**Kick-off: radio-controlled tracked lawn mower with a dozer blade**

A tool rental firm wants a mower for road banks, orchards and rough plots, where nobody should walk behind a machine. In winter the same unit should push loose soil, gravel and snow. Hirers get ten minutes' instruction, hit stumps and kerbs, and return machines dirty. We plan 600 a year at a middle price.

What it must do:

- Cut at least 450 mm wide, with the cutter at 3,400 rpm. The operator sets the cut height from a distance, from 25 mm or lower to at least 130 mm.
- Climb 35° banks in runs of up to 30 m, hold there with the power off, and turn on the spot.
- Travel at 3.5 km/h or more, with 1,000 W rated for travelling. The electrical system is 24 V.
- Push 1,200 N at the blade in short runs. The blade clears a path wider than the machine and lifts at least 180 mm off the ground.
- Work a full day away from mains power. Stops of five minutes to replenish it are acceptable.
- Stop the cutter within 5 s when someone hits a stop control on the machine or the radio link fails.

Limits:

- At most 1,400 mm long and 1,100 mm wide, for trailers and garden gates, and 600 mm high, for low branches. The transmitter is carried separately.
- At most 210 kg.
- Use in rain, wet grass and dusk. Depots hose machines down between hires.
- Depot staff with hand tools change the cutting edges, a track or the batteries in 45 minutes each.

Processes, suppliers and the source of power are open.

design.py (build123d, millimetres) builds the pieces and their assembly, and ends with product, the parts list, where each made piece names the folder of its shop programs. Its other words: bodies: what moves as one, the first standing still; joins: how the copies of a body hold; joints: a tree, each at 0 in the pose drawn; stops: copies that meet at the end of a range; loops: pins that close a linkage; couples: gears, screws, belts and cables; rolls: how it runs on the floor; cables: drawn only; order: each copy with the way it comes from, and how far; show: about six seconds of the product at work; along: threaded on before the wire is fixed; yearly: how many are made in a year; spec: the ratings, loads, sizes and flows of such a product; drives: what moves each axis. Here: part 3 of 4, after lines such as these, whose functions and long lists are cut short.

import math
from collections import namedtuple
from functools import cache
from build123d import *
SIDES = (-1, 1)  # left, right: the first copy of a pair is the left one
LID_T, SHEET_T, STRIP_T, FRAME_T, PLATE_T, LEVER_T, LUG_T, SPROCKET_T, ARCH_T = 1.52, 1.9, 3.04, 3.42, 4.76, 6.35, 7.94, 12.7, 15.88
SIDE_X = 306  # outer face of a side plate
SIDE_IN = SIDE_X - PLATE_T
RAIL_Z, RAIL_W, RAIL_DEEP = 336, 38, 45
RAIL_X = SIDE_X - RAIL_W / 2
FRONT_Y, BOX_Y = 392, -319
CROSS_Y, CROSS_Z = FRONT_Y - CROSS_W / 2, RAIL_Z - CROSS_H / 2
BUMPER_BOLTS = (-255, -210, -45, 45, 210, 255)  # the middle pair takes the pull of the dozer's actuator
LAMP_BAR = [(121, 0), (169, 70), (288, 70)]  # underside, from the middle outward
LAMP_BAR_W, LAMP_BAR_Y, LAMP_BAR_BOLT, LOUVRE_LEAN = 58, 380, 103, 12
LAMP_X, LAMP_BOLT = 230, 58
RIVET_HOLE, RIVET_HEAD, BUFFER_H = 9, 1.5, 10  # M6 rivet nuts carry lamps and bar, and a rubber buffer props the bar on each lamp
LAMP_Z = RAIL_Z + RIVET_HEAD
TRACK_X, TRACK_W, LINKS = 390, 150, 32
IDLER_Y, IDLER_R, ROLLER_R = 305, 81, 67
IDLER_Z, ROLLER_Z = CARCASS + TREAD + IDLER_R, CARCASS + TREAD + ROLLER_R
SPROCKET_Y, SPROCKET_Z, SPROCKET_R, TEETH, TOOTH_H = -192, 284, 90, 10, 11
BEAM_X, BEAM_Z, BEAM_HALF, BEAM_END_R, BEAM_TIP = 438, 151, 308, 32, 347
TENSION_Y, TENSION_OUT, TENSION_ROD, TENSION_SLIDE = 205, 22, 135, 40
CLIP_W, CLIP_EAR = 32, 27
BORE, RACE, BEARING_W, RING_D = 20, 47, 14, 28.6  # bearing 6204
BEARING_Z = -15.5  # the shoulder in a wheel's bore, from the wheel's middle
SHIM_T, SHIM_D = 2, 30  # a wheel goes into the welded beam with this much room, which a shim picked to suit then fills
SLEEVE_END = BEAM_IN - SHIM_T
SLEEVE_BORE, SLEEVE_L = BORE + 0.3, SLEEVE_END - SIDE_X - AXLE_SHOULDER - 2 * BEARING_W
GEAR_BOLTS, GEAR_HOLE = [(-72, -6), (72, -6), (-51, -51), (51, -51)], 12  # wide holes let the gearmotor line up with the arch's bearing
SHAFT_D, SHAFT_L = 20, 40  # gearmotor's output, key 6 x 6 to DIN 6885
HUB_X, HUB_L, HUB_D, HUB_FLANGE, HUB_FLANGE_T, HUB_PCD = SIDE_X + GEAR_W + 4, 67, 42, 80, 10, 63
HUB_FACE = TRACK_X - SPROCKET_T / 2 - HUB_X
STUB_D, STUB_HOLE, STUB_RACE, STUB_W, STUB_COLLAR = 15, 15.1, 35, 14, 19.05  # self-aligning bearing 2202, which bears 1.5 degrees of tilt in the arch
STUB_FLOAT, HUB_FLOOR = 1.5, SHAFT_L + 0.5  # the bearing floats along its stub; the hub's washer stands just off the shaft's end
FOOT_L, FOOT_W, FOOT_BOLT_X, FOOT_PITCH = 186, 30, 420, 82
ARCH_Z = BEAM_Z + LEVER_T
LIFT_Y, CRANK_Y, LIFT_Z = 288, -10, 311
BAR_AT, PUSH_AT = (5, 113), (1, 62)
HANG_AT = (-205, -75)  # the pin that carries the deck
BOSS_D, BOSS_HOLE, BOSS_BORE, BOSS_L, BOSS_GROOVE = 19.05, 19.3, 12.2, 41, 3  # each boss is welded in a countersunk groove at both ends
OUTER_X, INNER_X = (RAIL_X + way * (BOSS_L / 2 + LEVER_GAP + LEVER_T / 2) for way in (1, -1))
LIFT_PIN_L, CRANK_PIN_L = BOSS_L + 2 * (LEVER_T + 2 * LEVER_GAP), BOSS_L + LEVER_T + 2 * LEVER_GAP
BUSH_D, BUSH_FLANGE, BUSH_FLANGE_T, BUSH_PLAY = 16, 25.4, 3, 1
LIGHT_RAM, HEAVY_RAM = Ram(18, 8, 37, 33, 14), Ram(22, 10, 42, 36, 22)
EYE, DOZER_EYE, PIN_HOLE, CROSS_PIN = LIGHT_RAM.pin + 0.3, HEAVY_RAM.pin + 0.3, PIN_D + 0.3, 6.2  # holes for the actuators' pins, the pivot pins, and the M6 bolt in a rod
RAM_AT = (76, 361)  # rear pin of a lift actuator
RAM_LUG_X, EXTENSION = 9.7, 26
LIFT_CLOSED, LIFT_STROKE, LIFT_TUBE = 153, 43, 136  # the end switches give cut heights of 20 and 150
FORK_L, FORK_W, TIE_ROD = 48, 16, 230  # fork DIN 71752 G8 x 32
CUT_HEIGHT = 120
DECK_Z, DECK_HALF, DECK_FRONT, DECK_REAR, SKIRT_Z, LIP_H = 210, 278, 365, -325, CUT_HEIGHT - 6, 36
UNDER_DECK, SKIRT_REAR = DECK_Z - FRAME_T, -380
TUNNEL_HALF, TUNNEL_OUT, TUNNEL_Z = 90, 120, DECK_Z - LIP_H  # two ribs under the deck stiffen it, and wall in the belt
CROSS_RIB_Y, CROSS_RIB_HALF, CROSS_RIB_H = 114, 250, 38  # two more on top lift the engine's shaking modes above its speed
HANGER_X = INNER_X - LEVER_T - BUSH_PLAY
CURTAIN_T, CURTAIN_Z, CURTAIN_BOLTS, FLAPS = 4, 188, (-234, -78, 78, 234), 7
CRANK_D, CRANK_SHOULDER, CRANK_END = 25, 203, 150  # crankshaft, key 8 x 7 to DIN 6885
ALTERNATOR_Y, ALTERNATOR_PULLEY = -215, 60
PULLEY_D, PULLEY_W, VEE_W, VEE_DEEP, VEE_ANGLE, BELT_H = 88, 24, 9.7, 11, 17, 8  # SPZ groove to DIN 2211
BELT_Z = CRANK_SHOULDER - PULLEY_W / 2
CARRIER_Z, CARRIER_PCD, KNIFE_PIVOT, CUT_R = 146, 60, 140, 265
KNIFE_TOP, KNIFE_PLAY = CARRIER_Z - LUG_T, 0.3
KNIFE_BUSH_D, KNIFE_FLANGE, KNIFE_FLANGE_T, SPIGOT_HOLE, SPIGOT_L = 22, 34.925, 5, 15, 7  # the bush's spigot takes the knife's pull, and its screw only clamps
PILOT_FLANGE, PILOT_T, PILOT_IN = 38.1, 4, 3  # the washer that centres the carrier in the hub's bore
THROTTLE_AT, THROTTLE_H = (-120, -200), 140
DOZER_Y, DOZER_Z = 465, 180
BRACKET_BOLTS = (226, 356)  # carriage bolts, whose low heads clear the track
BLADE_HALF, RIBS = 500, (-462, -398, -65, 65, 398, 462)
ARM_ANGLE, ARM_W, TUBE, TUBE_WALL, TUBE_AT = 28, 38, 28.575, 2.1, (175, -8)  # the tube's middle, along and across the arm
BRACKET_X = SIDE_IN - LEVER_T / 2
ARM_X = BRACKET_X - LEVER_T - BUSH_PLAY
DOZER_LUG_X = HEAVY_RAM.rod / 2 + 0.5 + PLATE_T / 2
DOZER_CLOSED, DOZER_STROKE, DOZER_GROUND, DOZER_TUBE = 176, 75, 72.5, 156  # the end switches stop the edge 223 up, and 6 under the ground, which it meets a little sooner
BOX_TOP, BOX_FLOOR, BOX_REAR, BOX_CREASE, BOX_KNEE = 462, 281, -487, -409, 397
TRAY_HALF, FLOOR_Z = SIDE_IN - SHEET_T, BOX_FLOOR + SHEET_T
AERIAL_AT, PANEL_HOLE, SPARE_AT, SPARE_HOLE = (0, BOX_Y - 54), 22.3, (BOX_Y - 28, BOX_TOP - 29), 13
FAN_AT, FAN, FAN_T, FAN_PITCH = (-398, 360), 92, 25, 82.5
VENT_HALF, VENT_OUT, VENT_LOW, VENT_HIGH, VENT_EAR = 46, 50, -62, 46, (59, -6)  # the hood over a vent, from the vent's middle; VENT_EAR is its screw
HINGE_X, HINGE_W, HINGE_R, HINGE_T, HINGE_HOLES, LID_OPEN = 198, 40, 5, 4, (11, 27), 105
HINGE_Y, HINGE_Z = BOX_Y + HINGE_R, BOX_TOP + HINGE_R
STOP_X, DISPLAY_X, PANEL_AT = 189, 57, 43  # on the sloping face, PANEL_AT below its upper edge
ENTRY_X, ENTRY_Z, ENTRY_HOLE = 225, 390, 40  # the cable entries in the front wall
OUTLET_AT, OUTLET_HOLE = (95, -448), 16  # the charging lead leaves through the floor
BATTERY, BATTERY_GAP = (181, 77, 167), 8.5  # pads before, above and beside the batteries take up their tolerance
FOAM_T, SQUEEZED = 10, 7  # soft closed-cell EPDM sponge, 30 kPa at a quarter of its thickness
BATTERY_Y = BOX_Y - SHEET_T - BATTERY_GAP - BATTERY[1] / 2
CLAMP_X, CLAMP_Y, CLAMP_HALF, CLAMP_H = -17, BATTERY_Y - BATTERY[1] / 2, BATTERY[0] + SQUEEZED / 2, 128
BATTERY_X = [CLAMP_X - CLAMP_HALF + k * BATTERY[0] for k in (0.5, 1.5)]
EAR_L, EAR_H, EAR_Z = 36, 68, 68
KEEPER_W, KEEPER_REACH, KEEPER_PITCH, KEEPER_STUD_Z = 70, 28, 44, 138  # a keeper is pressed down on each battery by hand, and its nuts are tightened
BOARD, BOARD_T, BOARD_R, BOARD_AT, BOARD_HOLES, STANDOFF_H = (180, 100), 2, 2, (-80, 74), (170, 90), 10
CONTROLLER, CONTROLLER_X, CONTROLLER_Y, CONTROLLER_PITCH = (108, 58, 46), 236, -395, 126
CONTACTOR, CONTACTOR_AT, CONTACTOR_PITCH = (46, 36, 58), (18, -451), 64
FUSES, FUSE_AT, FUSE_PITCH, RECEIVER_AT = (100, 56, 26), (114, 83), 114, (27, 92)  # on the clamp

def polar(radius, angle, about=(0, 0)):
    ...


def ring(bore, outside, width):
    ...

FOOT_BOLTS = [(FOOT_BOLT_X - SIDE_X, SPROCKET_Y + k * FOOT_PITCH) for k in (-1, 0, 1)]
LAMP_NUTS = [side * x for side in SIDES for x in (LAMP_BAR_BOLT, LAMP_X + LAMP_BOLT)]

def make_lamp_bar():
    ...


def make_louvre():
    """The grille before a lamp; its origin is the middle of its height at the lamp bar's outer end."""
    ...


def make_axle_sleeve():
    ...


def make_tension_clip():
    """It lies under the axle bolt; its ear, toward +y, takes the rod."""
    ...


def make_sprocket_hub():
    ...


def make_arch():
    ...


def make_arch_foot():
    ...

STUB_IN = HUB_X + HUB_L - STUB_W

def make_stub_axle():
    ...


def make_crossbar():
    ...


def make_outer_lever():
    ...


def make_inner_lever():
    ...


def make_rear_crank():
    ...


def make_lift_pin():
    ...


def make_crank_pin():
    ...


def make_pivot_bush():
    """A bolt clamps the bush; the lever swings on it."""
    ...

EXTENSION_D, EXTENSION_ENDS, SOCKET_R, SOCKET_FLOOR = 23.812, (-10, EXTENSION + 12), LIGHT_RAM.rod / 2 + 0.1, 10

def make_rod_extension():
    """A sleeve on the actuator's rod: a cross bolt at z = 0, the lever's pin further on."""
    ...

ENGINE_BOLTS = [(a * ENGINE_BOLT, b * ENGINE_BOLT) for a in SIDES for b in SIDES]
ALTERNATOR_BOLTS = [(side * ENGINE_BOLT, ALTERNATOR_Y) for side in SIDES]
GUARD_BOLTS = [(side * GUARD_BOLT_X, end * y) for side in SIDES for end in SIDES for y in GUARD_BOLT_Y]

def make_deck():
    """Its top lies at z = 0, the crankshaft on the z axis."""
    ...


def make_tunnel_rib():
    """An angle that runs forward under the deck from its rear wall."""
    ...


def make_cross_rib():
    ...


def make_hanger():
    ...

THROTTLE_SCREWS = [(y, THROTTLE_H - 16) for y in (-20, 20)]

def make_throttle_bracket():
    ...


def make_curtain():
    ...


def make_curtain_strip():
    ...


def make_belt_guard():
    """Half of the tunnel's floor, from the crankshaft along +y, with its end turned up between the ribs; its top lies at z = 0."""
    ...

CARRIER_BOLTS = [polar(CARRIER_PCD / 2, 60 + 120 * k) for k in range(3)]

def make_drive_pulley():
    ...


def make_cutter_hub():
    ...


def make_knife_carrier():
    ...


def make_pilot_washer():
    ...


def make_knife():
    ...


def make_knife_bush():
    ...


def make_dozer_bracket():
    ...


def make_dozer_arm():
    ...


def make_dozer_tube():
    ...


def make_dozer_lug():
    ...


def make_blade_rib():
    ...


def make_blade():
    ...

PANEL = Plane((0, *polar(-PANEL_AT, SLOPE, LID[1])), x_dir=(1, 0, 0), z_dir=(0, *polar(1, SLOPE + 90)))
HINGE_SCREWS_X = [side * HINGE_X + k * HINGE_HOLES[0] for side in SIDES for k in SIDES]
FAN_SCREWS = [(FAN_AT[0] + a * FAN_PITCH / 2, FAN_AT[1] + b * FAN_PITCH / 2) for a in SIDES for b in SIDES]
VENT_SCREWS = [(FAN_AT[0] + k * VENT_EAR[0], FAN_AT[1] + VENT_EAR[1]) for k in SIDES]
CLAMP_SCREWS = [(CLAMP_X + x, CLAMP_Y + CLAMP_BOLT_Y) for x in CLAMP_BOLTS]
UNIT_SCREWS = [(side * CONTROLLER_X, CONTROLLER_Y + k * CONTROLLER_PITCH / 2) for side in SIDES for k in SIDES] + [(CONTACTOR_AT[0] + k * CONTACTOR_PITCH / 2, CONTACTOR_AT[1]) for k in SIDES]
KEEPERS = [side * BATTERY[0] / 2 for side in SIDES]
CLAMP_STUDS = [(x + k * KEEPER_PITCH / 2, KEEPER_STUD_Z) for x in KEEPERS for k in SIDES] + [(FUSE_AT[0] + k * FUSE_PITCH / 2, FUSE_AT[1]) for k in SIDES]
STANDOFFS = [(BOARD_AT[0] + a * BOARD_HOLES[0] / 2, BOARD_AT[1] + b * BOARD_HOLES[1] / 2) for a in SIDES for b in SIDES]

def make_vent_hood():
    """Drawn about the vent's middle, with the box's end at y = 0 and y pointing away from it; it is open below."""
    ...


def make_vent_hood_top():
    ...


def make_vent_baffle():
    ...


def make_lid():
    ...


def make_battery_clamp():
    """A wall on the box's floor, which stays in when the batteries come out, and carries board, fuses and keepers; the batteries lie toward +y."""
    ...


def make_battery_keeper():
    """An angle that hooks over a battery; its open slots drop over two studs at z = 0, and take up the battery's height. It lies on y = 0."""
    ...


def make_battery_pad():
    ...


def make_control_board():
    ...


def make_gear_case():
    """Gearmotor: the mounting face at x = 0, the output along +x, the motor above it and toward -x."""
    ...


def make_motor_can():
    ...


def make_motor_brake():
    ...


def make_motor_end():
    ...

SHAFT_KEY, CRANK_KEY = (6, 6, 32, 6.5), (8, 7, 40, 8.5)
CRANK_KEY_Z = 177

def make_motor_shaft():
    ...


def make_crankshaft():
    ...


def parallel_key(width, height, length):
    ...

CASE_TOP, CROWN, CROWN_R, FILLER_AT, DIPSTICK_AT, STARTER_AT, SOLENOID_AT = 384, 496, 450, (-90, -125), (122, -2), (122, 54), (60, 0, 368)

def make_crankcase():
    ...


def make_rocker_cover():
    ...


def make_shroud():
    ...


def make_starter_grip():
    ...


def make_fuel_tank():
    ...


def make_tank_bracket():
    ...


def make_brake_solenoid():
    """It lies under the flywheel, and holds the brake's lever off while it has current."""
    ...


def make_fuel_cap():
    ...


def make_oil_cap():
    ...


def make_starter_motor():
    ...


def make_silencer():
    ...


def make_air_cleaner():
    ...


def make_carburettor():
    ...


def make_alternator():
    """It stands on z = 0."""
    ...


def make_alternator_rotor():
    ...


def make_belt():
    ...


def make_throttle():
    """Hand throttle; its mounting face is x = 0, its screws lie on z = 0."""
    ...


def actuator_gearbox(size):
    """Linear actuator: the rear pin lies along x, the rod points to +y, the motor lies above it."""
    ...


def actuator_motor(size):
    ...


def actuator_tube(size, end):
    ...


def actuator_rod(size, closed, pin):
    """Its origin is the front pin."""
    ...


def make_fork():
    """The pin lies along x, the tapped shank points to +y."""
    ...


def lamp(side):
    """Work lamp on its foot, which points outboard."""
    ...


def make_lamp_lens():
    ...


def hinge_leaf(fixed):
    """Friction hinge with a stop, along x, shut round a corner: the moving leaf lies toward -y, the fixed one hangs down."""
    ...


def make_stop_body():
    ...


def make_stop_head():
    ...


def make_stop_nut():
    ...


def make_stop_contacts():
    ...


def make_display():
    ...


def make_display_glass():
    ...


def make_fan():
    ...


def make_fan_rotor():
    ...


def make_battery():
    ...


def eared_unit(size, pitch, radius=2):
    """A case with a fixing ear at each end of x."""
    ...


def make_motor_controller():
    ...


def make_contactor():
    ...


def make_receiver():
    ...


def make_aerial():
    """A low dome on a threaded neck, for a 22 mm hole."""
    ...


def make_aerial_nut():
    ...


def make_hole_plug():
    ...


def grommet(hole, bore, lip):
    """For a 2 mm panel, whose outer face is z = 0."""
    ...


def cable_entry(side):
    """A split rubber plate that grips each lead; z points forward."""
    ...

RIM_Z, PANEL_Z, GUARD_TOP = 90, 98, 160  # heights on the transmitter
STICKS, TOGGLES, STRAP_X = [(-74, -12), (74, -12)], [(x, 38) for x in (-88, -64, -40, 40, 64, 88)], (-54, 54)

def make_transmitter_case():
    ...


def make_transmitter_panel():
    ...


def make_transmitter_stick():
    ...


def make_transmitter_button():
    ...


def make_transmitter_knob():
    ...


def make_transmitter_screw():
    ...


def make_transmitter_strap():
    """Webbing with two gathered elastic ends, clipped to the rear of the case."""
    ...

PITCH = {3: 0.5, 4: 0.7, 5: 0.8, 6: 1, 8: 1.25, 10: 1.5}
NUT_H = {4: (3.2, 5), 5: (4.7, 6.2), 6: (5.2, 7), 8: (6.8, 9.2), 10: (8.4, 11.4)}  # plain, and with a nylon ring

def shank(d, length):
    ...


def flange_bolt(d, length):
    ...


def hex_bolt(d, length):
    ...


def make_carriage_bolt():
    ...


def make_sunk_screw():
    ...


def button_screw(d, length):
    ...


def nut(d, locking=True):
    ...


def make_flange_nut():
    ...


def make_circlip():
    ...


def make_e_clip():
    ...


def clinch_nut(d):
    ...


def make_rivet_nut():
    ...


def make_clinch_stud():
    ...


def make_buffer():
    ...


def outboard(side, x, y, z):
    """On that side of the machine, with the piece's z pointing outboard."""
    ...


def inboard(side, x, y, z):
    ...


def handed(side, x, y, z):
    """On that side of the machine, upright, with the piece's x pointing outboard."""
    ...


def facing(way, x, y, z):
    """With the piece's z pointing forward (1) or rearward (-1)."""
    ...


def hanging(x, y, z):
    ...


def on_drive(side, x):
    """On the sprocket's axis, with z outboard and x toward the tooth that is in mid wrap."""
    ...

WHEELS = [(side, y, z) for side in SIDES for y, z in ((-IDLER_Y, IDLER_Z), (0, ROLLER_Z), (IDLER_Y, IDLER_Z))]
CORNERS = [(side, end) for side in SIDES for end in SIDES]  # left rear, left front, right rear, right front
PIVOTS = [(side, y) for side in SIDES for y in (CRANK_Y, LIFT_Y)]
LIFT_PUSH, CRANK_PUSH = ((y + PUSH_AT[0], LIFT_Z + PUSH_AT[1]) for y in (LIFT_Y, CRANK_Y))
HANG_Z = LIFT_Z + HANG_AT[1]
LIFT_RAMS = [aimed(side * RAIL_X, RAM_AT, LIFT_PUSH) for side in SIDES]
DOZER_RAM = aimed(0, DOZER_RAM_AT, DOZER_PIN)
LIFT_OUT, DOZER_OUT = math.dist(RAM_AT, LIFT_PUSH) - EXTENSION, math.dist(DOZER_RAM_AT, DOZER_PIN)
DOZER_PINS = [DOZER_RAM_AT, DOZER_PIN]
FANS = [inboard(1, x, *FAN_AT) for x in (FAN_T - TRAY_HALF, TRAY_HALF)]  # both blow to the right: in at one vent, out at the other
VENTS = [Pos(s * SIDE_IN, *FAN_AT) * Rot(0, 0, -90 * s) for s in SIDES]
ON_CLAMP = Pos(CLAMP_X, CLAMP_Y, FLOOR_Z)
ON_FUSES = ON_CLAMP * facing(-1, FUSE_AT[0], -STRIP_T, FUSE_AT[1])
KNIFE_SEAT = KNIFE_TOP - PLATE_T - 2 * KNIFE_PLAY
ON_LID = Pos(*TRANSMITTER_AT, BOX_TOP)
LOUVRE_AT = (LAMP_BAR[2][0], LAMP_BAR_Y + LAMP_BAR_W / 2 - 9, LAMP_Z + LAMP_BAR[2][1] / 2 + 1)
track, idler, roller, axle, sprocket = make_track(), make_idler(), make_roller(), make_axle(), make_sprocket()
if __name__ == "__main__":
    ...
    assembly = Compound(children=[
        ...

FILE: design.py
        *[Pos(x, CROSS_Y, RAIL_Z) * make_rivet_nut() for x in LAMP_NUTS],  # Rivet nut
        Pos(0, LAMP_BAR_Y, LAMP_Z) * make_lamp_bar(),  # Lamp bar-1
        *[Pos(s * (LAMP_X + 20), CROSS_Y - 2, LAMP_Z + LAMP_BAR[2][1]) * make_buffer() for s in SIDES],  # Lamp buffer
        *[Pos(0, LOUVRE_AT[1], LOUVRE_AT[2]) * Rot(-LOUVRE_LEAN, 0, 0) * handed(s, LOUVRE_AT[0], 0, 0) * make_louvre() for s in SIDES],  # Louvre
        *[Pos(s * LAMP_BAR_BOLT, CROSS_Y, LAMP_Z + SHEET_T) * flange_bolt(6, 20) for s in SIDES],  # Lamp bolt
        *[Pos(s * (LAMP_X + LAMP_BOLT), CROSS_Y, LAMP_Z + 2.5) * flange_bolt(6, 20) for s in SIDES],  # Lamp bolt
        Pos(-LAMP_X, CROSS_Y, LAMP_Z) * lamp(-1),  # Left lamp-1
        Pos(LAMP_X, CROSS_Y, LAMP_Z) * lamp(1),  # Right lamp-1
        *[Pos(s * LAMP_X, CROSS_Y, LAMP_Z) * make_lamp_lens() for s in SIDES],  # Lamp lens

        *[Pos(s * TRACK_X, 0, 0) * track for s in SIDES],  # Track
        *[outboard(s, TRACK_X, e * IDLER_Y, IDLER_Z) * idler for s, e in CORNERS],  # Idler
        *[outboard(s, TRACK_X, 0, ROLLER_Z) * roller for s in SIDES],  # Roller
        *[outboard(s, SIDE_X, y, z) * axle for s, y, z in WHEELS],  # Axle
        *[outboard(s, SLEEVE_END - SLEEVE_L, y, z) * make_axle_sleeve() for s, y, z in WHEELS],  # Axle sleeve
        *[outboard(s, SLEEVE_END, y, z) * ring(10.5, SHIM_D, SHIM_T) for s, y, z in WHEELS],  # Axle shim
        *[outboard(s, TRACK_X + BEARING_Z + k * BEARING_W, y, z) * ring(BORE, RING_D, BEARING_W) for s, y, z in WHEELS for k in (0, 1)],  # Wheel bearing inner ring
        *[outboard(s, TRACK_X + BEARING_Z + k * BEARING_W, y, z) * ring(RING_D + 0.1, RACE, BEARING_W) for s, y, z in WHEELS for k in (0, 1)],  # Wheel bearing outer ring
        *[outboard(s, TRACK_X + BEARING_Z + 2 * BEARING_W + 0.05, y, z) * make_circlip() for s, y, z in WHEELS],  # Wheel circlip
        *[outboard(s, BEAM_X + LEVER_T * bool(y), y, z) * flange_bolt(10, 30) for s, y, z in WHEELS],  # Outer axle bolt
        *[inboard(s, SIDE_IN, y, z) * flange_bolt(10, 25) for s, y, z in WHEELS],  # Inner axle bolt
        *[handed(s, BEAM_X, e * IDLER_Y, IDLER_Z) * Rot(90 + 90 * s * e, 0, 0) * make_tension_clip() for s, e in CORNERS],  # Tension clip
        *[facing(e, s * (BEAM_X + TENSION_OUT), e * (IDLER_Y - CLIP_EAR + LEVER_T), IDLER_Z) * shank(10, TENSION_ROD) for s, e in CORNERS],  # Tension rod
        *[facing(-e, s * (BEAM_X + TENSION_OUT), e * (IDLER_Y - CLIP_EAR), IDLER_Z) * nut(10, False) for s, e in CORNERS],  # Tension jam nut
        *[facing(e, s * (BEAM_X + TENSION_OUT), e * (TENSION_Y + LUG_T / 2), IDLER_Z) * nut(10) for s, e in CORNERS],  # Tension nut
        *[handed(s, SIDE_X, SPROCKET_Y, SPROCKET_Z) * make_gear_case() for s in SIDES],  # Drive motor gear case
        *[handed(s, SIDE_X, SPROCKET_Y, SPROCKET_Z) * make_motor_can() for s in SIDES],  # Drive motor can
        *[handed(s, SIDE_X, SPROCKET_Y, SPROCKET_Z) * make_motor_brake() for s in SIDES],  # Drive motor brake
        *[handed(s, SIDE_X, SPROCKET_Y, SPROCKET_Z) * make_motor_end() for s in SIDES],  # Drive motor end cover
        *[on_drive(s, HUB_X) * make_motor_shaft() for s in SIDES],  # Drive motor shaft
        *[inboard(s, SIDE_IN, SPROCKET_Y + y, SPROCKET_Z + z) * flange_bolt(8, 20) for s in SIDES for y, z in GEAR_BOLTS],  # Motor bolt
        *[on_drive(s, HUB_X + SHAFT_L / 2) * outboard(1, SHAFT_KEY[3], 0, 0) * parallel_key(*SHAFT_KEY[:3]) for s in SIDES],  # Sprocket key
        *[on_drive(s, HUB_X) * make_sprocket_hub() for s in SIDES],  # Sprocket hub
        *[on_drive(s, HUB_X + HUB_FACE) * sprocket for s in SIDES],  # Sprocket
        *[on_drive(s, TRACK_X + SPROCKET_T / 2) * Pos(*polar(HUB_PCD / 2, 90 * k)) * flange_bolt(8, 25) for s in SIDES for k in range(4)],  # Sprocket bolt
        *[on_drive(s, HUB_X + HUB_FLOOR) * ring(8.4, 24, 2) for s in SIDES],  # Hub washer
        *[on_drive(s, HUB_X + HUB_FLOOR + 2) * flange_bolt(8, 20) for s in SIDES],  # Hub bolt
        *[on_drive(s, STUB_IN) * ring(STUB_D, 21.4, STUB_W) for s in SIDES],  # Hub bearing inner ring
        *[on_drive(s, STUB_IN) * ring(21.5, STUB_RACE, STUB_W) for s in SIDES],  # Hub bearing outer ring
        *[on_drive(s, STUB_IN) * make_stub_axle() for s in SIDES],  # Stub axle
        *[Pos(s * (BEAM_X - ARCH_T / 2), SPROCKET_Y, SPROCKET_Z) * make_arch() for s in SIDES],  # Arch
        *[handed(s, FOOT_BOLT_X, SPROCKET_Y, BEAM_Z) * make_arch_foot() for s in SIDES],  # Arch foot
        *[Pos(s * FOOT_BOLT_X, y, ARCH_Z) * flange_bolt(8, 25) for s in SIDES for _, y in FOOT_BOLTS],  # Arch bolt
        *[hanging(s * FOOT_BOLT_X, y, BEAM_Z - PLATE_T) * Rot(0, 0, 30) * nut(8) for s in SIDES for _, y in FOOT_BOLTS],  # Arch nut

        Pos(0, LIFT_Y + BAR_AT[0], LIFT_Z + BAR_AT[1]) * make_crossbar(),  # Crossbar-1
        *[Pos(s * OUTER_X, LIFT_Y, LIFT_Z) * make_outer_lever() for s in SIDES],  # Outer lever
        *[Pos(s * INNER_X, LIFT_Y, LIFT_Z) * make_inner_lever() for s in SIDES],  # Inner lever
        *[Pos(s * INNER_X, CRANK_Y, LIFT_Z) * make_rear_crank() for s in SIDES],  # Rear crank
        *[outboard(s, RAIL_X + LIFT_PIN_L / 2, LIFT_Y, LIFT_Z) * make_lift_pin() for s in SIDES],  # Lift pin
        *[outboard(s, RAIL_X + BOSS_L / 2, CRANK_Y, LIFT_Z) * make_crank_pin() for s in SIDES],  # Crank pin
        *[inboard(s, RAIL_X - LIFT_PIN_L / 2, y, LIFT_Z) * make_e_clip() for s, y in PIVOTS],  # Pin clip
        *[Pos(s * INNER_X, *at) * Rot(0, 0, turn) * make_fork() for s in SIDES for at, turn in ((CRANK_PUSH, 0), (LIFT_PUSH, 180))],  # Tie rod fork
        *[facing(1, s * INNER_X, (CRANK_PUSH[0] + LIFT_PUSH[0] + TIE_ROD) / 2, LIFT_PUSH[1]) * shank(8, TIE_ROD) for s in SIDES],  # Tie rod
        *[facing(e, s * INNER_X, y + e * FORK_L, z) * Rot(0, 0, 30) * nut(8, False) for s in SIDES for e, (y, z) in ((1, CRANK_PUSH), (-1, LIFT_PUSH))],  # Tie rod nut
        *[outboard(s, OUTER_X + LEVER_T / 2, *LIFT_PUSH) * hex_bolt(8, 80) for s in SIDES],  # Lever bolt
        *[outboard(s, INNER_X + FORK_W / 2, *CRANK_PUSH) * hex_bolt(8, 35) for s in SIDES],  # Fork bolt

        *[inboard(s, INNER_X - FORK_W / 2, *at) * nut(8) for s in SIDES for at in (CRANK_PUSH, LIFT_PUSH)],  # Fork nut
        *[at * actuator_gearbox(LIGHT_RAM) for at in LIFT_RAMS],  # Lift actuator gearbox
        *[at * actuator_motor(LIGHT_RAM) for at in LIFT_RAMS],  # Lift actuator motor
        *[at * actuator_tube(LIGHT_RAM, LIFT_TUBE) for at in LIFT_RAMS],  # Lift actuator tube
        *[at * Pos(0, LIFT_OUT, 0) * actuator_rod(LIGHT_RAM, LIFT_CLOSED, CROSS_PIN) for at in LIFT_RAMS],  # Lift actuator rod
        *[at * facing(1, 0, LIFT_OUT, 0) * make_rod_extension() for at in LIFT_RAMS],  # Rod extension
        *[at * inboard(s, -EXTENSION_D / 2, LIFT_OUT, 0) * hex_bolt(6, 55) for s, at in zip(SIDES, LIFT_RAMS)],  # Extension bolt
        *[at * outboard(s, EXTENSION_D / 2, LIFT_OUT, 0) * nut(6) for s, at in zip(SIDES, LIFT_RAMS)],  # Extension nut
        *[inboard(s, RAIL_X - RAM_LUG_X - PLATE_T / 2, *RAM_AT) * hex_bolt(8, 45) for s in SIDES],  # Actuator bolt
        *[outboard(s, RAIL_X + RAM_LUG_X + PLATE_T / 2, *RAM_AT) * nut(8) for s in SIDES],  # Actuator nut

        Pos(0, 0, DECK_Z) * make_deck(),  # Deck-1
        *[handed(s, 0, 0, 0) * make_tunnel_rib() for s in SIDES],  # Tunnel rib
        *[Pos(0, e * CROSS_RIB_Y, DECK_Z) * make_cross_rib() for e in SIDES],  # Cross rib
        *[Pos(s * HANGER_X, y + HANG_AT[0], HANG_Z) * make_hanger() for s, y in PIVOTS],  # Hanger
        *[outboard(s, INNER_X + LEVER_T / 2 + BUSH_PLAY, y + HANG_AT[0], HANG_Z) * make_pivot_bush() for s, y in PIVOTS],  # Pivot bush
        *[inboard(s, HANGER_X - LEVER_T / 2, y + HANG_AT[0], HANG_Z) * flange_bolt(10, 35) for s, y in PIVOTS],  # Pivot bolt
        *[outboard(s, INNER_X + LEVER_T / 2 + BUSH_PLAY + BUSH_FLANGE_T, y + HANG_AT[0], HANG_Z) * nut(10) for s, y in PIVOTS],  # Pivot nut
        Pos(0, DECK_FRONT, CURTAIN_Z) * Rot(0, 0, 180) * Rot(90, 0, 0) * make_curtain(),  # Curtain-1
        facing(1, 0, DECK_FRONT + CURTAIN_T, CURTAIN_Z) * make_curtain_strip(),  # Curtain strip-1
        *[facing(1, x, DECK_FRONT + CURTAIN_T + STRIP_T, CURTAIN_Z) * flange_bolt(6, 20) for x in CURTAIN_BOLTS],  # Curtain bolt
        *[facing(-1, x, DECK_FRONT - FRAME_T, CURTAIN_Z) * nut(6) for x in CURTAIN_BOLTS],  # Curtain nut
        Pos(*THROTTLE_AT, DECK_Z) * make_throttle_bracket(),  # Throttle bracket-1
        Pos(THROTTLE_AT[0] - PLATE_T / 2, THROTTLE_AT[1], DECK_Z + THROTTLE_SCREWS[0][1]) * make_throttle(),  # Throttle-1
        *[outboard(1, THROTTLE_AT[0] + PLATE_T / 2, THROTTLE_AT[1] + y, DECK_Z + z) * button_screw(5, 16) for y, z in THROTTLE_SCREWS],  # Throttle screw
        make_crankcase(),  # Engine crankcase-1
        make_crankshaft(),  # Engine crankshaft-1
        make_rocker_cover(),  # Engine rocker cover-1
        make_shroud(),  # Engine shroud-1
        make_starter_grip(),  # Engine starter grip-1
        make_fuel_tank(),  # Engine tank-1
        make_tank_bracket(),  # Engine tank bracket-1
        make_brake_solenoid(),  # Engine brake solenoid-1
        Pos(*FILLER_AT, 470) * make_fuel_cap(),  # Engine fuel cap-1
        Pos(*DIPSTICK_AT, 358) * make_oil_cap(),  # Engine oil cap-1
        Pos(*STARTER_AT, 264) * make_starter_motor(),  # Engine starter-1
        make_silencer(),  # Engine silencer-1
        make_air_cleaner(),  # Engine air cleaner-1
        make_carburettor(),  # Engine carburettor-1
        Pos(0, ALTERNATOR_Y, DECK_Z) * make_alternator(),  # Alternator-1
        Pos(0, ALTERNATOR_Y, DECK_Z) * make_alternator_rotor(),  # Alternator rotor-1
        Pos(0, 0, BELT_Z) * make_belt(),  # Belt-1
        *[Pos(0, 0, TUNNEL_Z) * Rot(0, 0, 90 - 90 * e) * make_belt_guard() for e in SIDES],  # Belt guard
        *[hanging(x, y, TUNNEL_Z - SHEET_T) * flange_bolt(6, 12) for x, y in GUARD_BOLTS],  # Guard bolt
        *[Pos(x, y, TUNNEL_Z + FRAME_T) * clinch_nut(6) for x, y in GUARD_BOLTS],  # Guard clinch nut
        *[hanging(x, y, UNDER_DECK) * flange_bolt(8, 20) for x, y in ENGINE_BOLTS + ALTERNATOR_BOLTS],  # Engine bolt
        outboard(1, CRANK_KEY[3], 0, CRANK_KEY_Z) * parallel_key(*CRANK_KEY[:3]),  # Crankshaft key-1
        Pos(0, 0, CRANK_SHOULDER - PULLEY_W) * make_drive_pulley(),  # Drive pulley-1
        Pos(0, 0, CARRIER_Z) * make_cutter_hub(),  # Cutter hub-1
        Pos(0, 0, CARRIER_Z) * make_knife_carrier(),  # Knife carrier-1
        *[hanging(x, y, KNIFE_TOP) * flange_bolt(8, 16) for x, y in CARRIER_BOLTS],  # Carrier bolt
        hanging(0, 0, KNIFE_TOP) * make_pilot_washer(),  # Pilot washer-1
        hanging(0, 0, KNIFE_TOP - PILOT_T) * flange_bolt(10, 40),  # Cutter bolt-1
        *[handed(s, KNIFE_PIVOT, 0, CUT_HEIGHT) * make_knife() for s in SIDES],  # Knife
        *[hanging(s * KNIFE_PIVOT, 0, KNIFE_SEAT) * make_knife_bush() for s in SIDES],  # Knife bush
        *[hanging(s * KNIFE_PIVOT, 0, KNIFE_SEAT - KNIFE_FLANGE_T) * make_sunk_screw() for s in SIDES],  # Knife bolt
        *[Pos(s * KNIFE_PIVOT, 0, CARRIER_Z) * make_flange_nut() for s in SIDES],  # Knife nut

        *[Pos(s * BRACKET_X, DOZER_Y, DOZER_Z) * make_dozer_bracket() for s in SIDES],  # Dozer bracket
        *[outboard(s, SIDE_X, y, DOZER_Z) * make_carriage_bolt() for s in SIDES for y in BRACKET_BOLTS],  # Bracket bolt
        *[inboard(s, SIDE_IN - LEVER_T, y, DOZER_Z) * nut(10) for s in SIDES for y in BRACKET_BOLTS],  # Bracket nut
        *[inboard(s, ARM_X - LEVER_T / 2 - BUSH_PLAY, DOZER_Y, DOZER_Z) * make_pivot_bush() for s in SIDES],  # Pivot bush
        *[outboard(s, SIDE_IN, DOZER_Y, DOZER_Z) * flange_bolt(10, 35) for s in SIDES],  # Pivot bolt
        *[inboard(s, ARM_X - LEVER_T / 2 - BUSH_PLAY - BUSH_FLANGE_T, DOZER_Y, DOZER_Z) * nut(10) for s in SIDES],  # Pivot nut
        *[Pos(s * ARM_X, DOZER_Y, DOZER_Z) * make_dozer_arm() for s in SIDES],  # Dozer arm
        Pos(0, DOZER_Y, DOZER_Z) * Rot(ARM_ANGLE, 0, 0) * Pos(0, *TUBE_AT) * make_dozer_tube(),  # Dozer tube-1
        *[Pos(s * DOZER_LUG_X, DOZER_Y, DOZER_Z) * make_dozer_lug() for s in SIDES],  # Dozer lug
        *[Pos(x, DOZER_Y, DOZER_Z) * make_blade_rib() for x in RIBS],  # Dozer rib
        Pos(0, DOZER_Y, DOZER_Z) * make_blade(),  # Dozer blade-1
        DOZER_RAM * actuator_gearbox(HEAVY_RAM),  # Dozer actuator gearbox-1
        DOZER_RAM * actuator_motor(HEAVY_RAM),  # Dozer actuator motor-1
        DOZER_RAM * actuator_tube(HEAVY_RAM, DOZER_TUBE),  # Dozer actuator tube-1
        DOZER_RAM * Pos(0, DOZER_OUT, 0) * actuator_rod(HEAVY_RAM, DOZER_CLOSED, DOZER_EYE),  # Dozer actuator rod-1
        *[outboard(-1, DOZER_LUG_X + PLATE_T / 2, *at) * hex_bolt(10, 55) for at in DOZER_PINS],  # Dozer pin bolt
        *[outboard(1, DOZER_LUG_X + PLATE_T / 2, *at) * nut(10) for at in DOZER_PINS],  # Dozer pin nut

        make_lid(),  # Lid-1
        *[Pos(s * HINGE_X, HINGE_Y, HINGE_Z) * hinge_leaf(True) for s in SIDES],  # Hinge fixed leaf
        *[Pos(s * HINGE_X, HINGE_Y, HINGE_Z) * hinge_leaf(False) for s in SIDES],  # Hinge moving leaf
        *[facing(1, x, BOX_Y + HINGE_T, HINGE_Z - HINGE_HOLES[1]) * button_screw(4, 12) for x in HINGE_SCREWS_X],  # Hinge screw
        *[Pos(x, HINGE_Y - HINGE_HOLES[1], BOX_TOP + HINGE_T) * button_screw(4, 12) for x in HINGE_SCREWS_X],  # Hinge screw
        *[facing(-1, x, BOX_Y - SHEET_T, HINGE_Z - HINGE_HOLES[1]) * clinch_nut(4) for x in HINGE_SCREWS_X],  # Hinge clinch nut
        *[hanging(x, HINGE_Y - HINGE_HOLES[1], BOX_TOP - LID_T) * nut(4) for x in HINGE_SCREWS_X],  # Hinge nut
        PANEL.location * Pos(STOP_X, 0) * make_stop_body(),  # Emergency stop button body-1
        PANEL.location * Pos(STOP_X, 0) * make_stop_head(),  # Emergency stop button head-1
        PANEL.location * Pos(STOP_X, 0) * make_stop_nut(),  # Emergency stop button nut-1
        PANEL.location * Pos(STOP_X, 0) * make_stop_contacts(),  # Emergency stop button contacts-1
        PANEL.location * Pos(DISPLAY_X, 0) * make_display(),  # Display-1
        PANEL.location * Pos(DISPLAY_X, 0) * make_display_glass(),  # Display glass-1
        Pos(*AERIAL_AT, BOX_TOP) * make_aerial(),  # Aerial-1
        hanging(*AERIAL_AT, BOX_TOP - LID_T) * make_aerial_nut(),  # Aerial nut-1
        outboard(1, SIDE_IN, *SPARE_AT) * make_hole_plug(),  # Hole plug-1
        *[at * make_fan() for at in FANS],  # Fan frame
        *[at * make_fan_rotor() for at in FANS],  # Fan rotor
        *[outboard(s, SIDE_IN, *at) * button_screw(4, 35) for s in SIDES for at in FAN_SCREWS],  # Fan screw
        *[inboard(s, TRAY_HALF - FAN_T, *at) * nut(4) for s in SIDES for at in FAN_SCREWS],  # Fan nut
        *[at * make_vent_hood() for at in VENTS],  # Vent hood
        *[at * Pos(0, 0, VENT_HIGH) * make_vent_hood_top() for at in VENTS],  # Vent hood top
        *[at * make_vent_baffle() for at in VENTS],  # Vent baffle
        *[inboard(s, TRAY_HALF, *at) * clinch_nut(4) for s in SIDES for at in VENT_SCREWS],  # Vent clinch nut
        *[outboard(s, SIDE_IN + SHEET_T, *at) * button_screw(4, 8) for s in SIDES for at in VENT_SCREWS],  # Vent screw
        facing(1, -ENTRY_X, BOX_Y, ENTRY_Z) * cable_entry(-1),  # Left cable entry-1
        facing(1, ENTRY_X, BOX_Y, ENTRY_Z) * cable_entry(1),  # Right cable entry-1
        hanging(*OUTLET_AT, BOX_FLOOR) * grommet(OUTLET_HOLE, 8, 2),  # Floor grommet-1
        *[facing(-1, x + k * 50, BOX_Y - SHEET_T, FLOOR_Z + BATTERY[2] / 2) * Rot(0, 0, 90) * make_battery_pad() for x in BATTERY_X for k in SIDES],  # Battery pad
        *[ON_CLAMP * hanging(x, KEEPER_REACH / 2, BATTERY[2] + SQUEEZED) * make_battery_pad() for x in KEEPERS],  # Battery pad
        ON_CLAMP * inboard(1, CLAMP_HALF, EAR_L / 2, EAR_Z) * make_battery_pad(),  # Battery pad-7
        *[Pos(x, BATTERY_Y, FLOOR_Z) * make_battery() for x in BATTERY_X],  # Battery
        ON_CLAMP * make_battery_clamp(),  # Battery clamp-1
        *[ON_CLAMP * Pos(x, -STRIP_T, KEEPER_STUD_Z) * make_battery_keeper() for x in KEEPERS],  # Battery keeper
        *[ON_CLAMP * facing(-1, x, 0, z) * make_clinch_stud() for x, z in CLAMP_STUDS],  # Clamp stud
        *[ON_CLAMP * facing(-1, x, -STRIP_T - SHEET_T, z) * nut(5) for x, z in CLAMP_STUDS],  # Clamp nut
        *[ON_CLAMP * facing(-1, x, 0, z) * ring(3, 4.2, STANDOFF_H) for x, z in STANDOFFS],  # Standoff
        ON_CLAMP * facing(-1, BOARD_AT[0], -STANDOFF_H, BOARD_AT[1]) * make_control_board(),  # Control board-1
        *[ON_CLAMP * facing(-1, x, -STANDOFF_H - BOARD_T, z) * button_screw(3, 6) for x, z in STANDOFFS],  # Board screw
        ON_CLAMP * facing(-1, RECEIVER_AT[0], -STRIP_T, RECEIVER_AT[1]) * make_receiver(),  # Receiver-1
        *[Pos(s * CONTROLLER_X, CONTROLLER_Y, FLOOR_Z) * Rot(0, 0, 90) * make_motor_controller() for s in SIDES],  # Motor controller
        Pos(*CONTACTOR_AT, FLOOR_Z) * make_contactor(),  # Contactor-1
        ON_FUSES * eared_unit(FUSES, FUSE_PITCH),  # Fuse holder-1
        *[hanging(x, y, BOX_FLOOR) * clinch_nut(5) for x, y in UNIT_SCREWS],  # Clinch nut
        *[Pos(x, y, FLOOR_Z + STRIP_T) * clinch_nut(5) for x, y in CLAMP_SCREWS],  # Clinch nut
        *[Pos(x, y, FLOOR_Z + SHEET_T) * button_screw(5, 8) for x, y in UNIT_SCREWS],  # Thread-locked screw
        *[hanging(x, y, BOX_FLOOR) * button_screw(5, 8) for x, y in CLAMP_SCREWS],  # Thread-locked screw
        ON_LID * make_transmitter_case(),  # Transmitter case-1
        ON_LID * make_transmitter_panel(),  # Transmitter panel-1
        *[ON_LID * Pos(x, y, PANEL_Z + 1) * make_transmitter_stick() for x, y in STICKS],  # Transmitter stick
        ON_LID * Pos(0, 34, PANEL_Z + 1) * make_transmitter_button(),  # Transmitter button-1
        ON_LID * Pos(23.5, 34, PANEL_Z + 1) * make_transmitter_knob(),  # Transmitter knob-1
        *[ON_LID * facing(-1, x + k * 8, -64, 97) * make_transmitter_screw() for x in STRAP_X for k in SIDES],  # Transmitter screw
        ON_LID * make_transmitter_strap(),  # Transmitter strap-1
    ])

BLUE, ZINC = "#1670d2 paint", "zinc steel"
S235, DC01, BAR = "mild steel S235", "steel DC01", "free-cutting steel 11SMnPb30"


def made(name, material=S235, finish=BLUE):
    return {name: {"folder": name.lower().replace(" ", "_"), "material": material, "finish": finish}}


def unit(bought, parts):
    """The parts of one bought unit: name: (material, finish, grams, threads...)."""
    return {name: {"bought": bought, "material": material, "finish": finish, "grams": grams, **({"threads": list(threads)} if threads else {})}
            for name, (material, finish, grams, *threads) in parts.items()}


def thread(d, start, end, male=False, pitch=None):
    return {"male": male, "d": d, "pitch": pitch or PITCH[d], "from": list(start), "to": list(end)}


def flanged(name, d, length):
    return unit(f"hex flange bolt M{d} x {length}, class 8.8, zinc plated, with a thread-locking patch, DIN 6921",
                {name: ("steel, class 8.8", ZINC, round(0.0062 * d * d * (length + 2.8 * d), 1), thread(d, (0, 0, -2 * PITCH[d]), (0, 0, -length), True))})


def pin_bolt(name, d, length):
    """A bolt with a plain shank, on which a link swings; its lock nut is run up until the play is gone, and not tightened."""
    return unit(f"hexagon bolt DIN 931 M{d} x {length}, class 8.8, zinc plated",
                {name: ("steel, class 8.8", ZINC, round(0.0062 * d * d * (length + 2 * d), 1), thread(d, (0, 0, 2 * d + 6 - length), (0, 0, -length), True))})


# The dozer's actuator has a lever of 59 about the pivot with the edge on the ground, where a push of 1200 N and the blade's weight pull on it with 4100 N.
Rating = namedtuple("Rating", "push hold speed amperes")  # newtons moving and holding, mm/s
LIFT_RATING, DOZER_RATING = Rating(1500, 2700, 10, 2.5), Rating(5000, 7500, 5, 4)


def actuator(name, size, closed, stroke, rating):
    heft = (size.motor / LIGHT_RAM.motor) ** 2
    return unit(f"electric linear actuator 24 V, {rating.push} N, {rating.speed} mm/s, {rating.amperes} A, self-locking to {rating.hold} N, end switches set to {closed} closed and a stroke of {stroke}, "
                "with suppression capacitors and an electronic cut-out at 1.4 times its current",
                {f"{name} gearbox": ("zinc", "#4a403e paint", round(280 * heft)), f"{name} motor": ("steel", "#d4d8dc paint", round(270 * heft)),
                 f"{name} tube": ("aluminium", "aluminium", round((100 + stroke) * heft)), f"{name} rod": ("stainless steel", "stainless steel", round((110 + stroke) * heft))})


def standard(**kinds):
    return {name.replace("_", " "): {"bought": size} for name, size in kinds.items()}


pieces = {}
for name in ("Left side plate", "Right side plate", "Left track beam", "Right track beam", "Front cross member", "Rear cross member", "Gusset", "Knee", "Tension lug", "Pivot boss", "Actuator lug",
             "Hood post", "Bumper", "Bumper lug", "Arch", "Arch foot", "Stub axle", "Crossbar", "Outer lever", "Inner lever", "Rear crank", "Deck", "Tunnel rib", "Cross rib", "Hanger", "Curtain strip",
             "Throttle bracket", "Dozer bracket", "Dozer arm", "Dozer tube", "Dozer lug", "Dozer rib", "Dozer blade", "Bumper spacer", "Frame spacer", "Stand seat"):
    pieces |= made(name)
for name in ("Box tray", "Left box end", "Right box end", "Lid", "Lamp bar", "Louvre", "Belt guard", "Battery clamp", "Battery keeper", "Vent hood", "Vent hood top", "Vent baffle"):
    pieces |= made(name, DC01)
for name in ("Axle", "Lift pin", "Crank pin", "Sprocket hub", "Cutter hub", "Pilot washer"):
    pieces |= made(name, "steel C45", ZINC)
for name in ("Axle sleeve", "Pivot bush", "Rod extension", "Drive pulley"):
    pieces |= made(name, BAR, ZINC)
pieces |= {
    **made("Idler", "cast iron", "black paint"), **made("Roller", "cast iron", "black paint"), **made("Sprocket", "wear steel 450 HB", "black paint"),
    **made("Tension clip", S235, ZINC), **made("Knife bush", "steel C45", "blackened steel"), **made("Knife carrier", "structural steel S355", "black paint"),
    **made("Knife", "alloy steel 42CrMo4", "blackened steel"),
    **made("Curtain", "rubber EPDM", "black rubber"), **made("Battery pad", "foam", "black foam"), **made("Control board", "FR4", "green"),
    **unit("rubber track belt 150 x 59 x 32 with steel cores and cords", {"Track": ("rubber", "#2c2d30 rubber", 9000)}),
    **unit("brushless gear motor 24 V 500 W, spur gearbox 27:1, output 40 N m at 111 rpm, with Hall sensors and a flat spring brake of 4 N m", {
        "Drive motor gear case": ("aluminium", "aluminium", 2200, *[thread(8, (0, *at), (16, *at)) for at in GEAR_BOLTS]), "Drive motor can": ("steel", "black paint", 2600),
        "Drive motor brake": ("steel", "steel", 500), "Drive motor end cover": ("aluminium", "aluminium", 250), "Drive motor shaft": ("steel", "steel", 220, thread(8, (0, 0, SHAFT_L), (0, 0, SHAFT_L - 22)))}),
    **unit("four-stroke petrol motor 225 cc, vertical shaft, 4 kW at 3400 rpm, 12 V electric start with solenoid and 5 A control fuse, shaft 25 mm, "
           "with a spring flywheel brake of 5 N m whose lever earths the magneto, held off by a 24 V 12 W solenoid", {
        "Engine crankcase": ("aluminium", "#85898e paint", 9800, *[thread(8, (*at, DECK_Z), (*at, DECK_Z + 22)) for at in ENGINE_BOLTS]),
        "Engine crankshaft": ("steel", "steel", 700, thread(10, (0, 0, CRANK_END), (0, 0, CRANK_END + 34))), "Engine rocker cover": ("steel", ZINC, 150),
        "Engine shroud": ("PP", "#2a2c30 plastic", 2400), "Engine starter grip": ("PP", "black plastic", 25), "Engine tank": ("HDPE", "black plastic", 450),
        "Engine fuel cap": ("HDPE", "black plastic", 50), "Engine oil cap": ("PA6", "#f0a020 plastic", 25), "Engine starter": ("steel", ZINC, 1100),
        "Engine silencer": ("steel", "black paint", 1100), "Engine air cleaner": ("PP", "black plastic", 400), "Engine carburettor": ("aluminium", "aluminium", 400),
        "Engine tank bracket": ("steel", ZINC, 60), "Engine brake solenoid": ("steel", "black paint", 190)}),
    **unit("self-exciting alternator 28 V 35 A with regulator and SPZ pulley", {
        "Alternator": ("aluminium", "aluminium", 3100, *[thread(8, (x, 0, 0), (x, 0, 22)) for x, _ in ALTERNATOR_BOLTS]), "Alternator rotor": ("steel", ZINC, 350)}),
    **actuator("Lift actuator", LIGHT_RAM, LIFT_CLOSED, LIFT_STROKE, LIFT_RATING), **actuator("Dozer actuator", HEAVY_RAM, DOZER_CLOSED, DOZER_STROKE, DOZER_RATING),
    **unit("cogged narrow V-belt XPZ 650, 9.7 x 8", {"Belt": ("rubber", "black rubber", 45)}),
    **unit("hand throttle with Bowden cable", {"Throttle": ("PA6", "black plastic", 70, *[thread(5, (0, y, 0), (-12, y, 0)) for y, _ in THROTTLE_SCREWS])}),
    **unit("LED work lamp 24 V 12 W, IP67", {"Left lamp": ("aluminium", "black paint", 260), "Right lamp": ("aluminium", "black paint", 260), "Lamp lens": ("PC", "clear", 8)}),
    **unit("torque hinge 40 wide, 2 N m, with a stop, for M4", {"Hinge fixed leaf": ("stainless steel", "stainless steel", 55), "Hinge moving leaf": ("stainless steel", "stainless steel", 52)}),
    **unit("latching red mushroom stop switch for a 22 mm hole, head 40, 24 V 6 A, two break contacts", {
        "Emergency stop button body": ("PA6", "yellow plastic", 14, thread(22, (0, 0, -13), (0, 0, -0.5), True, 1.5)), "Emergency stop button head": ("PA6", "red plastic", 14),
        "Emergency stop button nut": ("PA6", "grey plastic", 4, thread(22, (0, 0, -LID_T - 6), (0, 0, -LID_T), False, 1.5)), "Emergency stop button contacts": ("PA6", "grey plastic", 28)}),
    **unit("snap-in panel voltmeter with LCD, 8 to 70 V", {"Display": ("ASA", "black plastic", 20), "Display glass": ("glass", "#9aa89c plastic", 2)}),
    **unit("brushless cooling fan 92 mm, 24 V 3 W", {"Fan frame": ("pbt, glass-filled", "black plastic", 50), "Fan rotor": ("pbt, glass-filled", "dark grey plastic", 34)}),
    **unit("sealed lead-acid battery 12 V 20 Ah", {"Battery": ("ABS", "black plastic", 5900)}),
    **unit("brushless motor controller 24 V 60 A with brake output", {"Motor controller": ("aluminium", "aluminium", 420)}),
    **unit("DC contactor 24 V coil, 150 A", {"Contactor": ("PA6", "black plastic", 260)}),
    **unit("covered holder with four bolt-down fuses: 100 A traction, 50 A charge, 20 A board, 60 A starter", {"Fuse holder": ("PA6", "black plastic", 170)}),
    **unit("radio receiver 2.4 GHz, 5 V, serial output with fail-safe, on an external aerial lead", {"Receiver": ("ABS", "black plastic", 16)}),
    **unit("low-profile dome aerial 2.4 GHz for a 22 mm hole, IP67, with its seal, nut and coaxial lead", {
        "Aerial": ("ASA", "black plastic", 12, thread(22, (0, 0, -8), (0, 0, -0.5), True, 1)), "Aerial nut": ("brass", "nickel", 4, thread(22, (0, 0, 0), (0, 0, 2.5), False, 1))}),
    **unit("hole plug 13 mm, flat head 16.5, panel 0.8 to 3.2", {"Hole plug": ("pa66", "black plastic", 0.7)}),
    **unit("industrial radio transmitter 2.4 GHz with two sticks and neck strap", {
        "Transmitter case": ("PA6", "#d81e28 plastic", 1050), "Transmitter panel": ("aluminium", "aluminium", 90), "Transmitter stick": ("rubber", "black rubber", 25),
        "Transmitter button": ("PA6", "#d81e28 plastic", 10), "Transmitter knob": ("PA6", "black plastic", 3), "Transmitter screw": ("steel", ZINC, 0.4), "Transmitter strap": ("webbing", "black fabric", 90)}),
    **unit("clevis fork DIN 71752 G8 x 32, M8, zinc plated", {"Tie rod fork": ("steel", ZINC, 54, thread(8, (0, 32, 0), (0, FORK_L, 0)))}),
    **unit("sealed ball bearing 6204-2RS, 20 x 47 x 14", {"Wheel bearing inner ring": ("bearing steel", "steel", 34), "Wheel bearing outer ring": ("bearing steel", "steel", 72)}),
    **unit("sealed self-aligning ball bearing 2202-2RS, 15 x 35 x 14", {"Hub bearing inner ring": ("bearing steel", "steel", 20), "Hub bearing outer ring": ("bearing steel", "steel", 38)}),
    **unit("steel shim washer 10.5 x 30, zinc plated, picked at assembly from 0.5 to 3.5 thick", {"Axle shim": ("steel", ZINC, 9.7)}),
    **unit("prevailing torque flange nut M10 with nylon insert, class 10, zinc plated, DIN 6926", {"Knife nut": ("steel, class 10", ZINC, 15, thread(10, (0, 0, 0), (0, 0, NUT_H[10][1])))}),
    **unit("bore circlip DIN 472 47 x 1.75, groove 49.5 x 1.85", {"Wheel circlip": ("spring steel", "blackened spring steel", 6.5)}),
    **unit("parallel key DIN6885 A 6 x 6 x 32, steel C45", {"Sprocket key": ("steel C45", "steel", 9)}),
    **unit("parallel key DIN6885 A 8 x 7 x 40, steel C45", {"Crankshaft key": ("steel C45", "steel", 17)}),
    **unit("large or penny washer ISO7093 M8, 24 x 2, zinc steel", {"Hub washer": ("steel", ZINC, 6)}),
    **unit("split cable entry grommet for a 40 mm hole, 2 mm panel, gripping five leads", {"Left cable entry": ("rubber", "black rubber", 13)}),
    **unit("split cable entry grommet for a 40 mm hole, 2 mm panel, gripping six leads", {"Right cable entry": ("rubber", "black rubber", 13)}),
    **unit("P-clip 9 mm, band 12 wide, rubber-lined steel, M5", {"P-clip band": ("zinc steel", ZINC, 5.2), "P-clip liner": ("rubber", "black rubber", 1)}),
    **unit("weld stud M5 x 10, ISO 13918 PT, steel 4.8, copper plated", {"Clip stud": (S235, "copper plated steel", 1.4, thread(5, (0, 0, 2), (0, 0, 10), True))}),
    **unit("blind rivet nut M6, flat head, sheet 3-5.5, steel", {"Rivet nut": ("zinc steel", ZINC, 4.7, thread(6, (0, 0, -10), (0, 0, -16.5)))}),
    **unit("carriage bolt M10 x 25, DIN 603, class 8.8, zinc plated", {"Bracket bolt": ("steel, class 8.8", ZINC, 27, thread(10, (0, 0, -6), (0, 0, -25), True))}),
    **unit("closed rubber grommet for a 16 mm hole, 2 mm panel, pierced to grip an 8 mm lead", {"Floor grommet": ("rubber", "black rubber", 2)}),
    **flanged("Guard bolt", 6, 12), **flanged("Earth bolt", 6, 16), **flanged("Lamp bolt", 6, 20), **flanged("Curtain bolt", 6, 20), **flanged("Carrier bolt", 8, 16), **flanged("Hub bolt", 8, 20),
    **flanged("Motor bolt", 8, 20), **flanged("Sprocket bolt", 8, 25), **flanged("Arch bolt", 8, 25), **flanged("Engine bolt", 8, 20), **flanged("Outer axle bolt", 10, 30),
    **flanged("Inner axle bolt", 10, 25), **flanged("Pivot bolt", 10, 35), **flanged("Cutter bolt", 10, 40),
    **pin_bolt("Lever bolt", 8, 80), **pin_bolt("Fork bolt", 8, 35), **pin_bolt("Actuator bolt", 8, 45), **pin_bolt("Dozer pin bolt", 10, 55),
    **standard(Bumper_bolt="ISO4017 M10x70", Extension_bolt="ISO4017 M6x55", Tension_rod=f"ROD M10x{TENSION_ROD}", Tie_rod=f"ROD M8x{TIE_ROD}", Tie_rod_nut="ISO4032 M8", Tension_jam_nut="ISO4032 M10",
               Bumper_nut="ISO7040 M10", Tension_nut="ISO7040 M10", Pivot_nut="ISO7040 M10", Dozer_pin_nut="ISO7040 M10", Arch_nut="ISO7040 M8", Fork_nut="ISO7040 M8",
               Actuator_nut="ISO7040 M8", Bracket_nut="ISO7040 M10", Curtain_nut="ISO7040 M6", Clip_nut="ISO7040 M5", Extension_nut="ISO7040 M6", Earth_nut="ISO7040 M6", Hinge_nut="ISO10511 M4", Fan_nut="ISO10511 M4", Pin_clip="DIN6799 9",
               Hinge_screw="ISO7380 M4x12", Fan_screw="ISO7380 M4x35", Throttle_screw="ISO7380 M5x16", Board_screw="ISO7380 M3x6", Knife_bolt="ISO10642 M10x35", Clamp_stud="STUD M5x12", Clamp_nut="ISO7040 M5",
               Clinch_nut="CLINCH M5", Guard_clinch_nut="CLINCH M6", Lamp_buffer=f"FOOT 20x{BUFFER_H}", Hinge_clinch_nut="CLINCH M4", Vent_clinch_nut="CLINCH M4", Vent_screw="ISO7380 M4x8", Standoff=f"STANDOFF M3x{STANDOFF_H}"),
    "Thread-locked screw": {"bought": "ISO7380 M5x8"},
}
for name in ("Tension clip", "Tension rod", "Outer axle bolt", "Earth bolt", "Pivot bolt", "Tie rod fork", "Tie rod"):
    pieces[name]["finish"] = "yellow zinc steel"
for name in ("Fan screw", "Hinge screw", "Throttle screw", "Vent screw"):
    pieces[name]["finish"] = ZINC
for name in ("Belt", "Track", "Left cable entry", "Right cable entry", "Floor grommet", "P-clip liner", "Wheel circlip"):
    pieces[name]["flexible"] = True


def copies(name, *numbers):
    return [f"{name}-{k}" for k in numbers]


def first(name, count):
    return copies(name, *range(1, count + 1))


def each(k, *names):
    return [f"{name}-{k}" for name in names]


HANDS = [(1, -1, "left"), (2, 1, "right")]  # number of the copy, side, name
PLATES, BEAMS = (each(1, f"Left {name}", f"Right {name}") for name in ("side plate", "track beam"))
WHEEL_COPIES = ["Idler-1", "Roller-1", "Idler-2", "Idler-3", "Roller-2", "Idler-4"]
WHEEL_NAMES = [f"{hand} {name}" for _, _, hand in HANDS for name in ("rear idler", "roller", "front idler")]
END_WHEELS = [w for w, (_, y, _) in enumerate(WHEELS, 1) if y]
ENGINE = [f"{name}-1" for name in pieces if name.startswith("Engine ") and name not in ("Engine bolt", "Engine crankshaft")]
STOP_BUTTON = [f"{name}-1" for name in pieces if name.startswith("Emergency")]
TRANSMITTER = [f"{name}-1" for name in pieces if name.startswith("Transmitter")] + ["Transmitter stick-2", *copies("Transmitter screw", 2, 3, 4)]
RAM_PARTS = ("gearbox", "motor", "tube")
CLINCH_NUTS, BOX_SCREWS = (first(name, len(UNIT_SCREWS + CLAMP_SCREWS)) for name in ("Clinch nut", "Thread-locked screw"))
IN_FLOOR, IN_CLAMP = slice(len(UNIT_SCREWS)), slice(len(UNIT_SCREWS), None)
ENTRIES, BOX_ENDS, BOLTS = each(1, "Left cable entry", "Right cable entry"), each(1, "Left box end", "Right box end"), len(BUMPER_BOLTS)
GUARD_SCREWS, GUARD_NUTS = (first(name, len(GUARD_BOLTS)) for name in ("Guard bolt", "Guard clinch nut"))
CLAMP_STUD_COPIES = first("Clamp stud", len(CLAMP_STUDS))

bodies = {
    "frame": [],
    "lift lever": ["Crossbar-1", *first("Outer lever", 2), *first("Inner lever", 2), *first("Lever bolt", 2), *copies("Fork nut", 2, 4)],
    "deck": [*ENGINE, *each(1, "Deck", "Throttle bracket", "Throttle", "Alternator", "Belt", "Curtain", "Curtain strip"), *first("Engine bolt", 6), *GUARD_SCREWS, *GUARD_NUTS,
             *[copy for name in ("Tunnel rib", "Cross rib", "Belt guard", "Throttle screw") for copy in first(name, 2)],
             *[copy for name in ("Hanger", "Pivot bush", "Pivot bolt", "Pivot nut", "Curtain bolt", "Curtain nut") for copy in first(name, 4)]],
    "cutter": [*each(1, "Engine crankshaft", "Crankshaft key", "Drive pulley", "Cutter hub", "Knife carrier", "Pilot washer", "Cutter bolt"), *first("Carrier bolt", 3), *first("Knife bush", 2),
               *first("Knife bolt", 2), *first("Knife nut", 2)],
    "alternator rotor": ["Alternator rotor-1"],
    "dozer": [*first("Dozer arm", 2), "Dozer tube-1", *first("Dozer lug", 2), *first("Dozer rib", len(RIBS)), "Dozer blade-1", "Dozer pin bolt-2", "Dozer pin nut-2"],
    "dozer actuator": [f"Dozer actuator {part}-1" for part in RAM_PARTS],
    "dozer rod": ["Dozer actuator rod-1"],
    "lid": ["Lid-1", *first("Hinge moving leaf", 2), *copies("Hinge screw", 5, 6, 7, 8), *first("Hinge nut", 4), *STOP_BUTTON, *each(1, "Display", "Display glass", "Aerial", "Aerial nut")],
    "transmitter": TRANSMITTER,
}
for w, (name, copy) in enumerate(zip(WHEEL_NAMES, WHEEL_COPIES), 1):
    bodies[name] = [copy, *copies("Wheel bearing outer ring", 2 * w - 1, 2 * w), f"Wheel circlip-{w}"]
for n, w in enumerate(END_WHEELS, 1):
    bodies[f"{WHEEL_NAMES[w - 1]} axle"] = [*each(w, "Axle", "Axle sleeve", "Axle shim", "Inner axle bolt", "Outer axle bolt"), *copies("Wheel bearing inner ring", 2 * w - 1, 2 * w),
                                            *each(n, "Tension clip", "Tension rod", "Tension jam nut")]
    bodies[f"{WHEEL_NAMES[w - 1]} nut"] = [f"Tension nut-{n}"]
for k, s, hand in HANDS:
    bodies[f"{hand} sprocket"] = each(k, "Drive motor shaft", "Sprocket key", "Sprocket hub", "Sprocket", "Hub washer", "Hub bolt", "Hub bearing outer ring") + copies("Sprocket bolt", *range(4 * k - 3, 4 * k + 1))
    bodies[f"{hand} crank"] = [*each(k, "Rear crank", "Fork bolt"), f"Fork nut-{2 * k - 1}"]
    bodies[f"{hand} tie rod"] = [f"Tie rod-{k}", *copies("Tie rod fork", 2 * k - 1, 2 * k), *copies("Tie rod nut", 2 * k - 1, 2 * k)]
    bodies[f"{hand} lift actuator"] = [f"Lift actuator {part}-{k}" for part in RAM_PARTS]
    bodies[f"{hand} lift rod"] = each(k, "Lift actuator rod", "Rod extension", "Extension bolt", "Extension nut")
    bodies[f"{hand} knife"] = [f"Knife-{k}"]

# Welds are MIG fillets, but those of the pivot bosses fill their grooves; these and the spacers' are dressed flush, and the clips' studs are shot on by capacitor discharge.
# Pads, buffers and receiver are self-adhesive. Every screw that has no lock nut goes in with thread lock.
joins = [["Box tray-1", "Rear cross member-1", "weld"], ["Throttle bracket-1", "Deck-1", "weld"], ["Receiver-1", "Battery clamp-1", "glue"],
         *[[pad, base, "glue"] for pad, base in zip(first("Battery pad", 7), ["Box tray-1"] * 4 + first("Battery keeper", 2) + ["Battery clamp-1"])], ["Hole plug-1", BOX_ENDS[1], "snap"],
         ["Display-1", "Lid-1", "snap"], ["Display glass-1", "Display-1", "glue"],
         ["Lamp lens-1", "Left lamp-1", "glue"], ["Lamp lens-2", "Right lamp-1", "glue"], ["Floor grommet-1", "Box tray-1", "snap"],
         *[[rib, other, "weld"] for rib in first("Dozer rib", len(RIBS)) for other in ("Dozer tube-1", "Dozer blade-1")],
         *[[spacer, tube, "weld"] for name, tube in (("Bumper spacer", "Bumper-1"), ("Frame spacer", "Front cross member-1")) for spacer in first(name, BOLTS)],
         *[[copy, "Deck-1", "weld"] for copy in first("Hanger", 4) + first("Tunnel rib", 2) + first("Cross rib", 2)], *[[post, "Battery clamp-1", "press"] for post in first("Standoff", 4) + CLAMP_STUD_COPIES],
         *[[copy, "Box tray-1", "press"] for copy in CLINCH_NUTS[IN_FLOOR] + first("Hinge clinch nut", 4)], *[[copy, "Battery clamp-1", "press"] for copy in CLINCH_NUTS[IN_CLAMP]],
         *[[copy, f"Tunnel rib-{1 + (x > 0)}", "press"] for copy, (x, _) in zip(GUARD_NUTS, GUARD_BOLTS)], *[[copy, "Front cross member-1", "crimp"] for copy in first("Rivet nut", 4)],
         *[[stud, base, "weld"] for stud, base in zip(first("Clip stud", 4), [PLATES[0]] * 2 + ["Front cross member-1"] * 2)],
         *[[copy, wheel, "press"] for w, wheel in enumerate(WHEEL_COPIES, 1) for copy in copies("Wheel bearing outer ring", 2 * w - 1, 2 * w)]]
for (k, s, hand), plate, beam in zip(HANDS, PLATES, BEAMS):
    pair = (2 * k - 1, 2 * k)
    joins += [[copy, plate, "weld"] for copy in (beam, "Front cross member-1", "Rear cross member-1", BOX_ENDS[k - 1], *each(k, "Gusset", "Knee", "Hood post"), *copies("Pivot boss", *pair), *copies("Actuator lug", *pair), *copies("Stand seat", *pair))]
    joins += [[copy, beam, "weld"] for copy in (f"Gusset-{k}", *copies("Tension lug", *pair))]
    joins += [[f"{name}-{k}", other, "weld"] for name, other in (("Bumper lug", "Bumper-1"), ("Louvre", "Lamp bar-1"), ("Vent hood top", f"Vent hood-{k}"), ("Vent baffle", f"Vent hood-{k}"), ("Knee", "Rear cross member-1"), ("Arch foot", f"Arch-{k}"), ("Stub axle", f"Arch-{k}"),
                                                                ("Outer lever", "Crossbar-1"), ("Inner lever", "Crossbar-1"), ("Dozer arm", "Dozer tube-1"), ("Dozer lug", "Dozer tube-1"))]
    joins += [[f"Hood post-{k + 2}", "Rear cross member-1", "weld"], [f"Hub bearing outer ring-{k}", f"Sprocket hub-{k}", "press"], [ENTRIES[k - 1], "Box tray-1", "snap"],
              [BOX_ENDS[k - 1], "Box tray-1", "weld"], [f"Lamp buffer-{k}", "Lamp bar-1", "glue"],
              *[[copy, BOX_ENDS[k - 1], "press"] for copy in copies("Vent clinch nut", *pair)]]
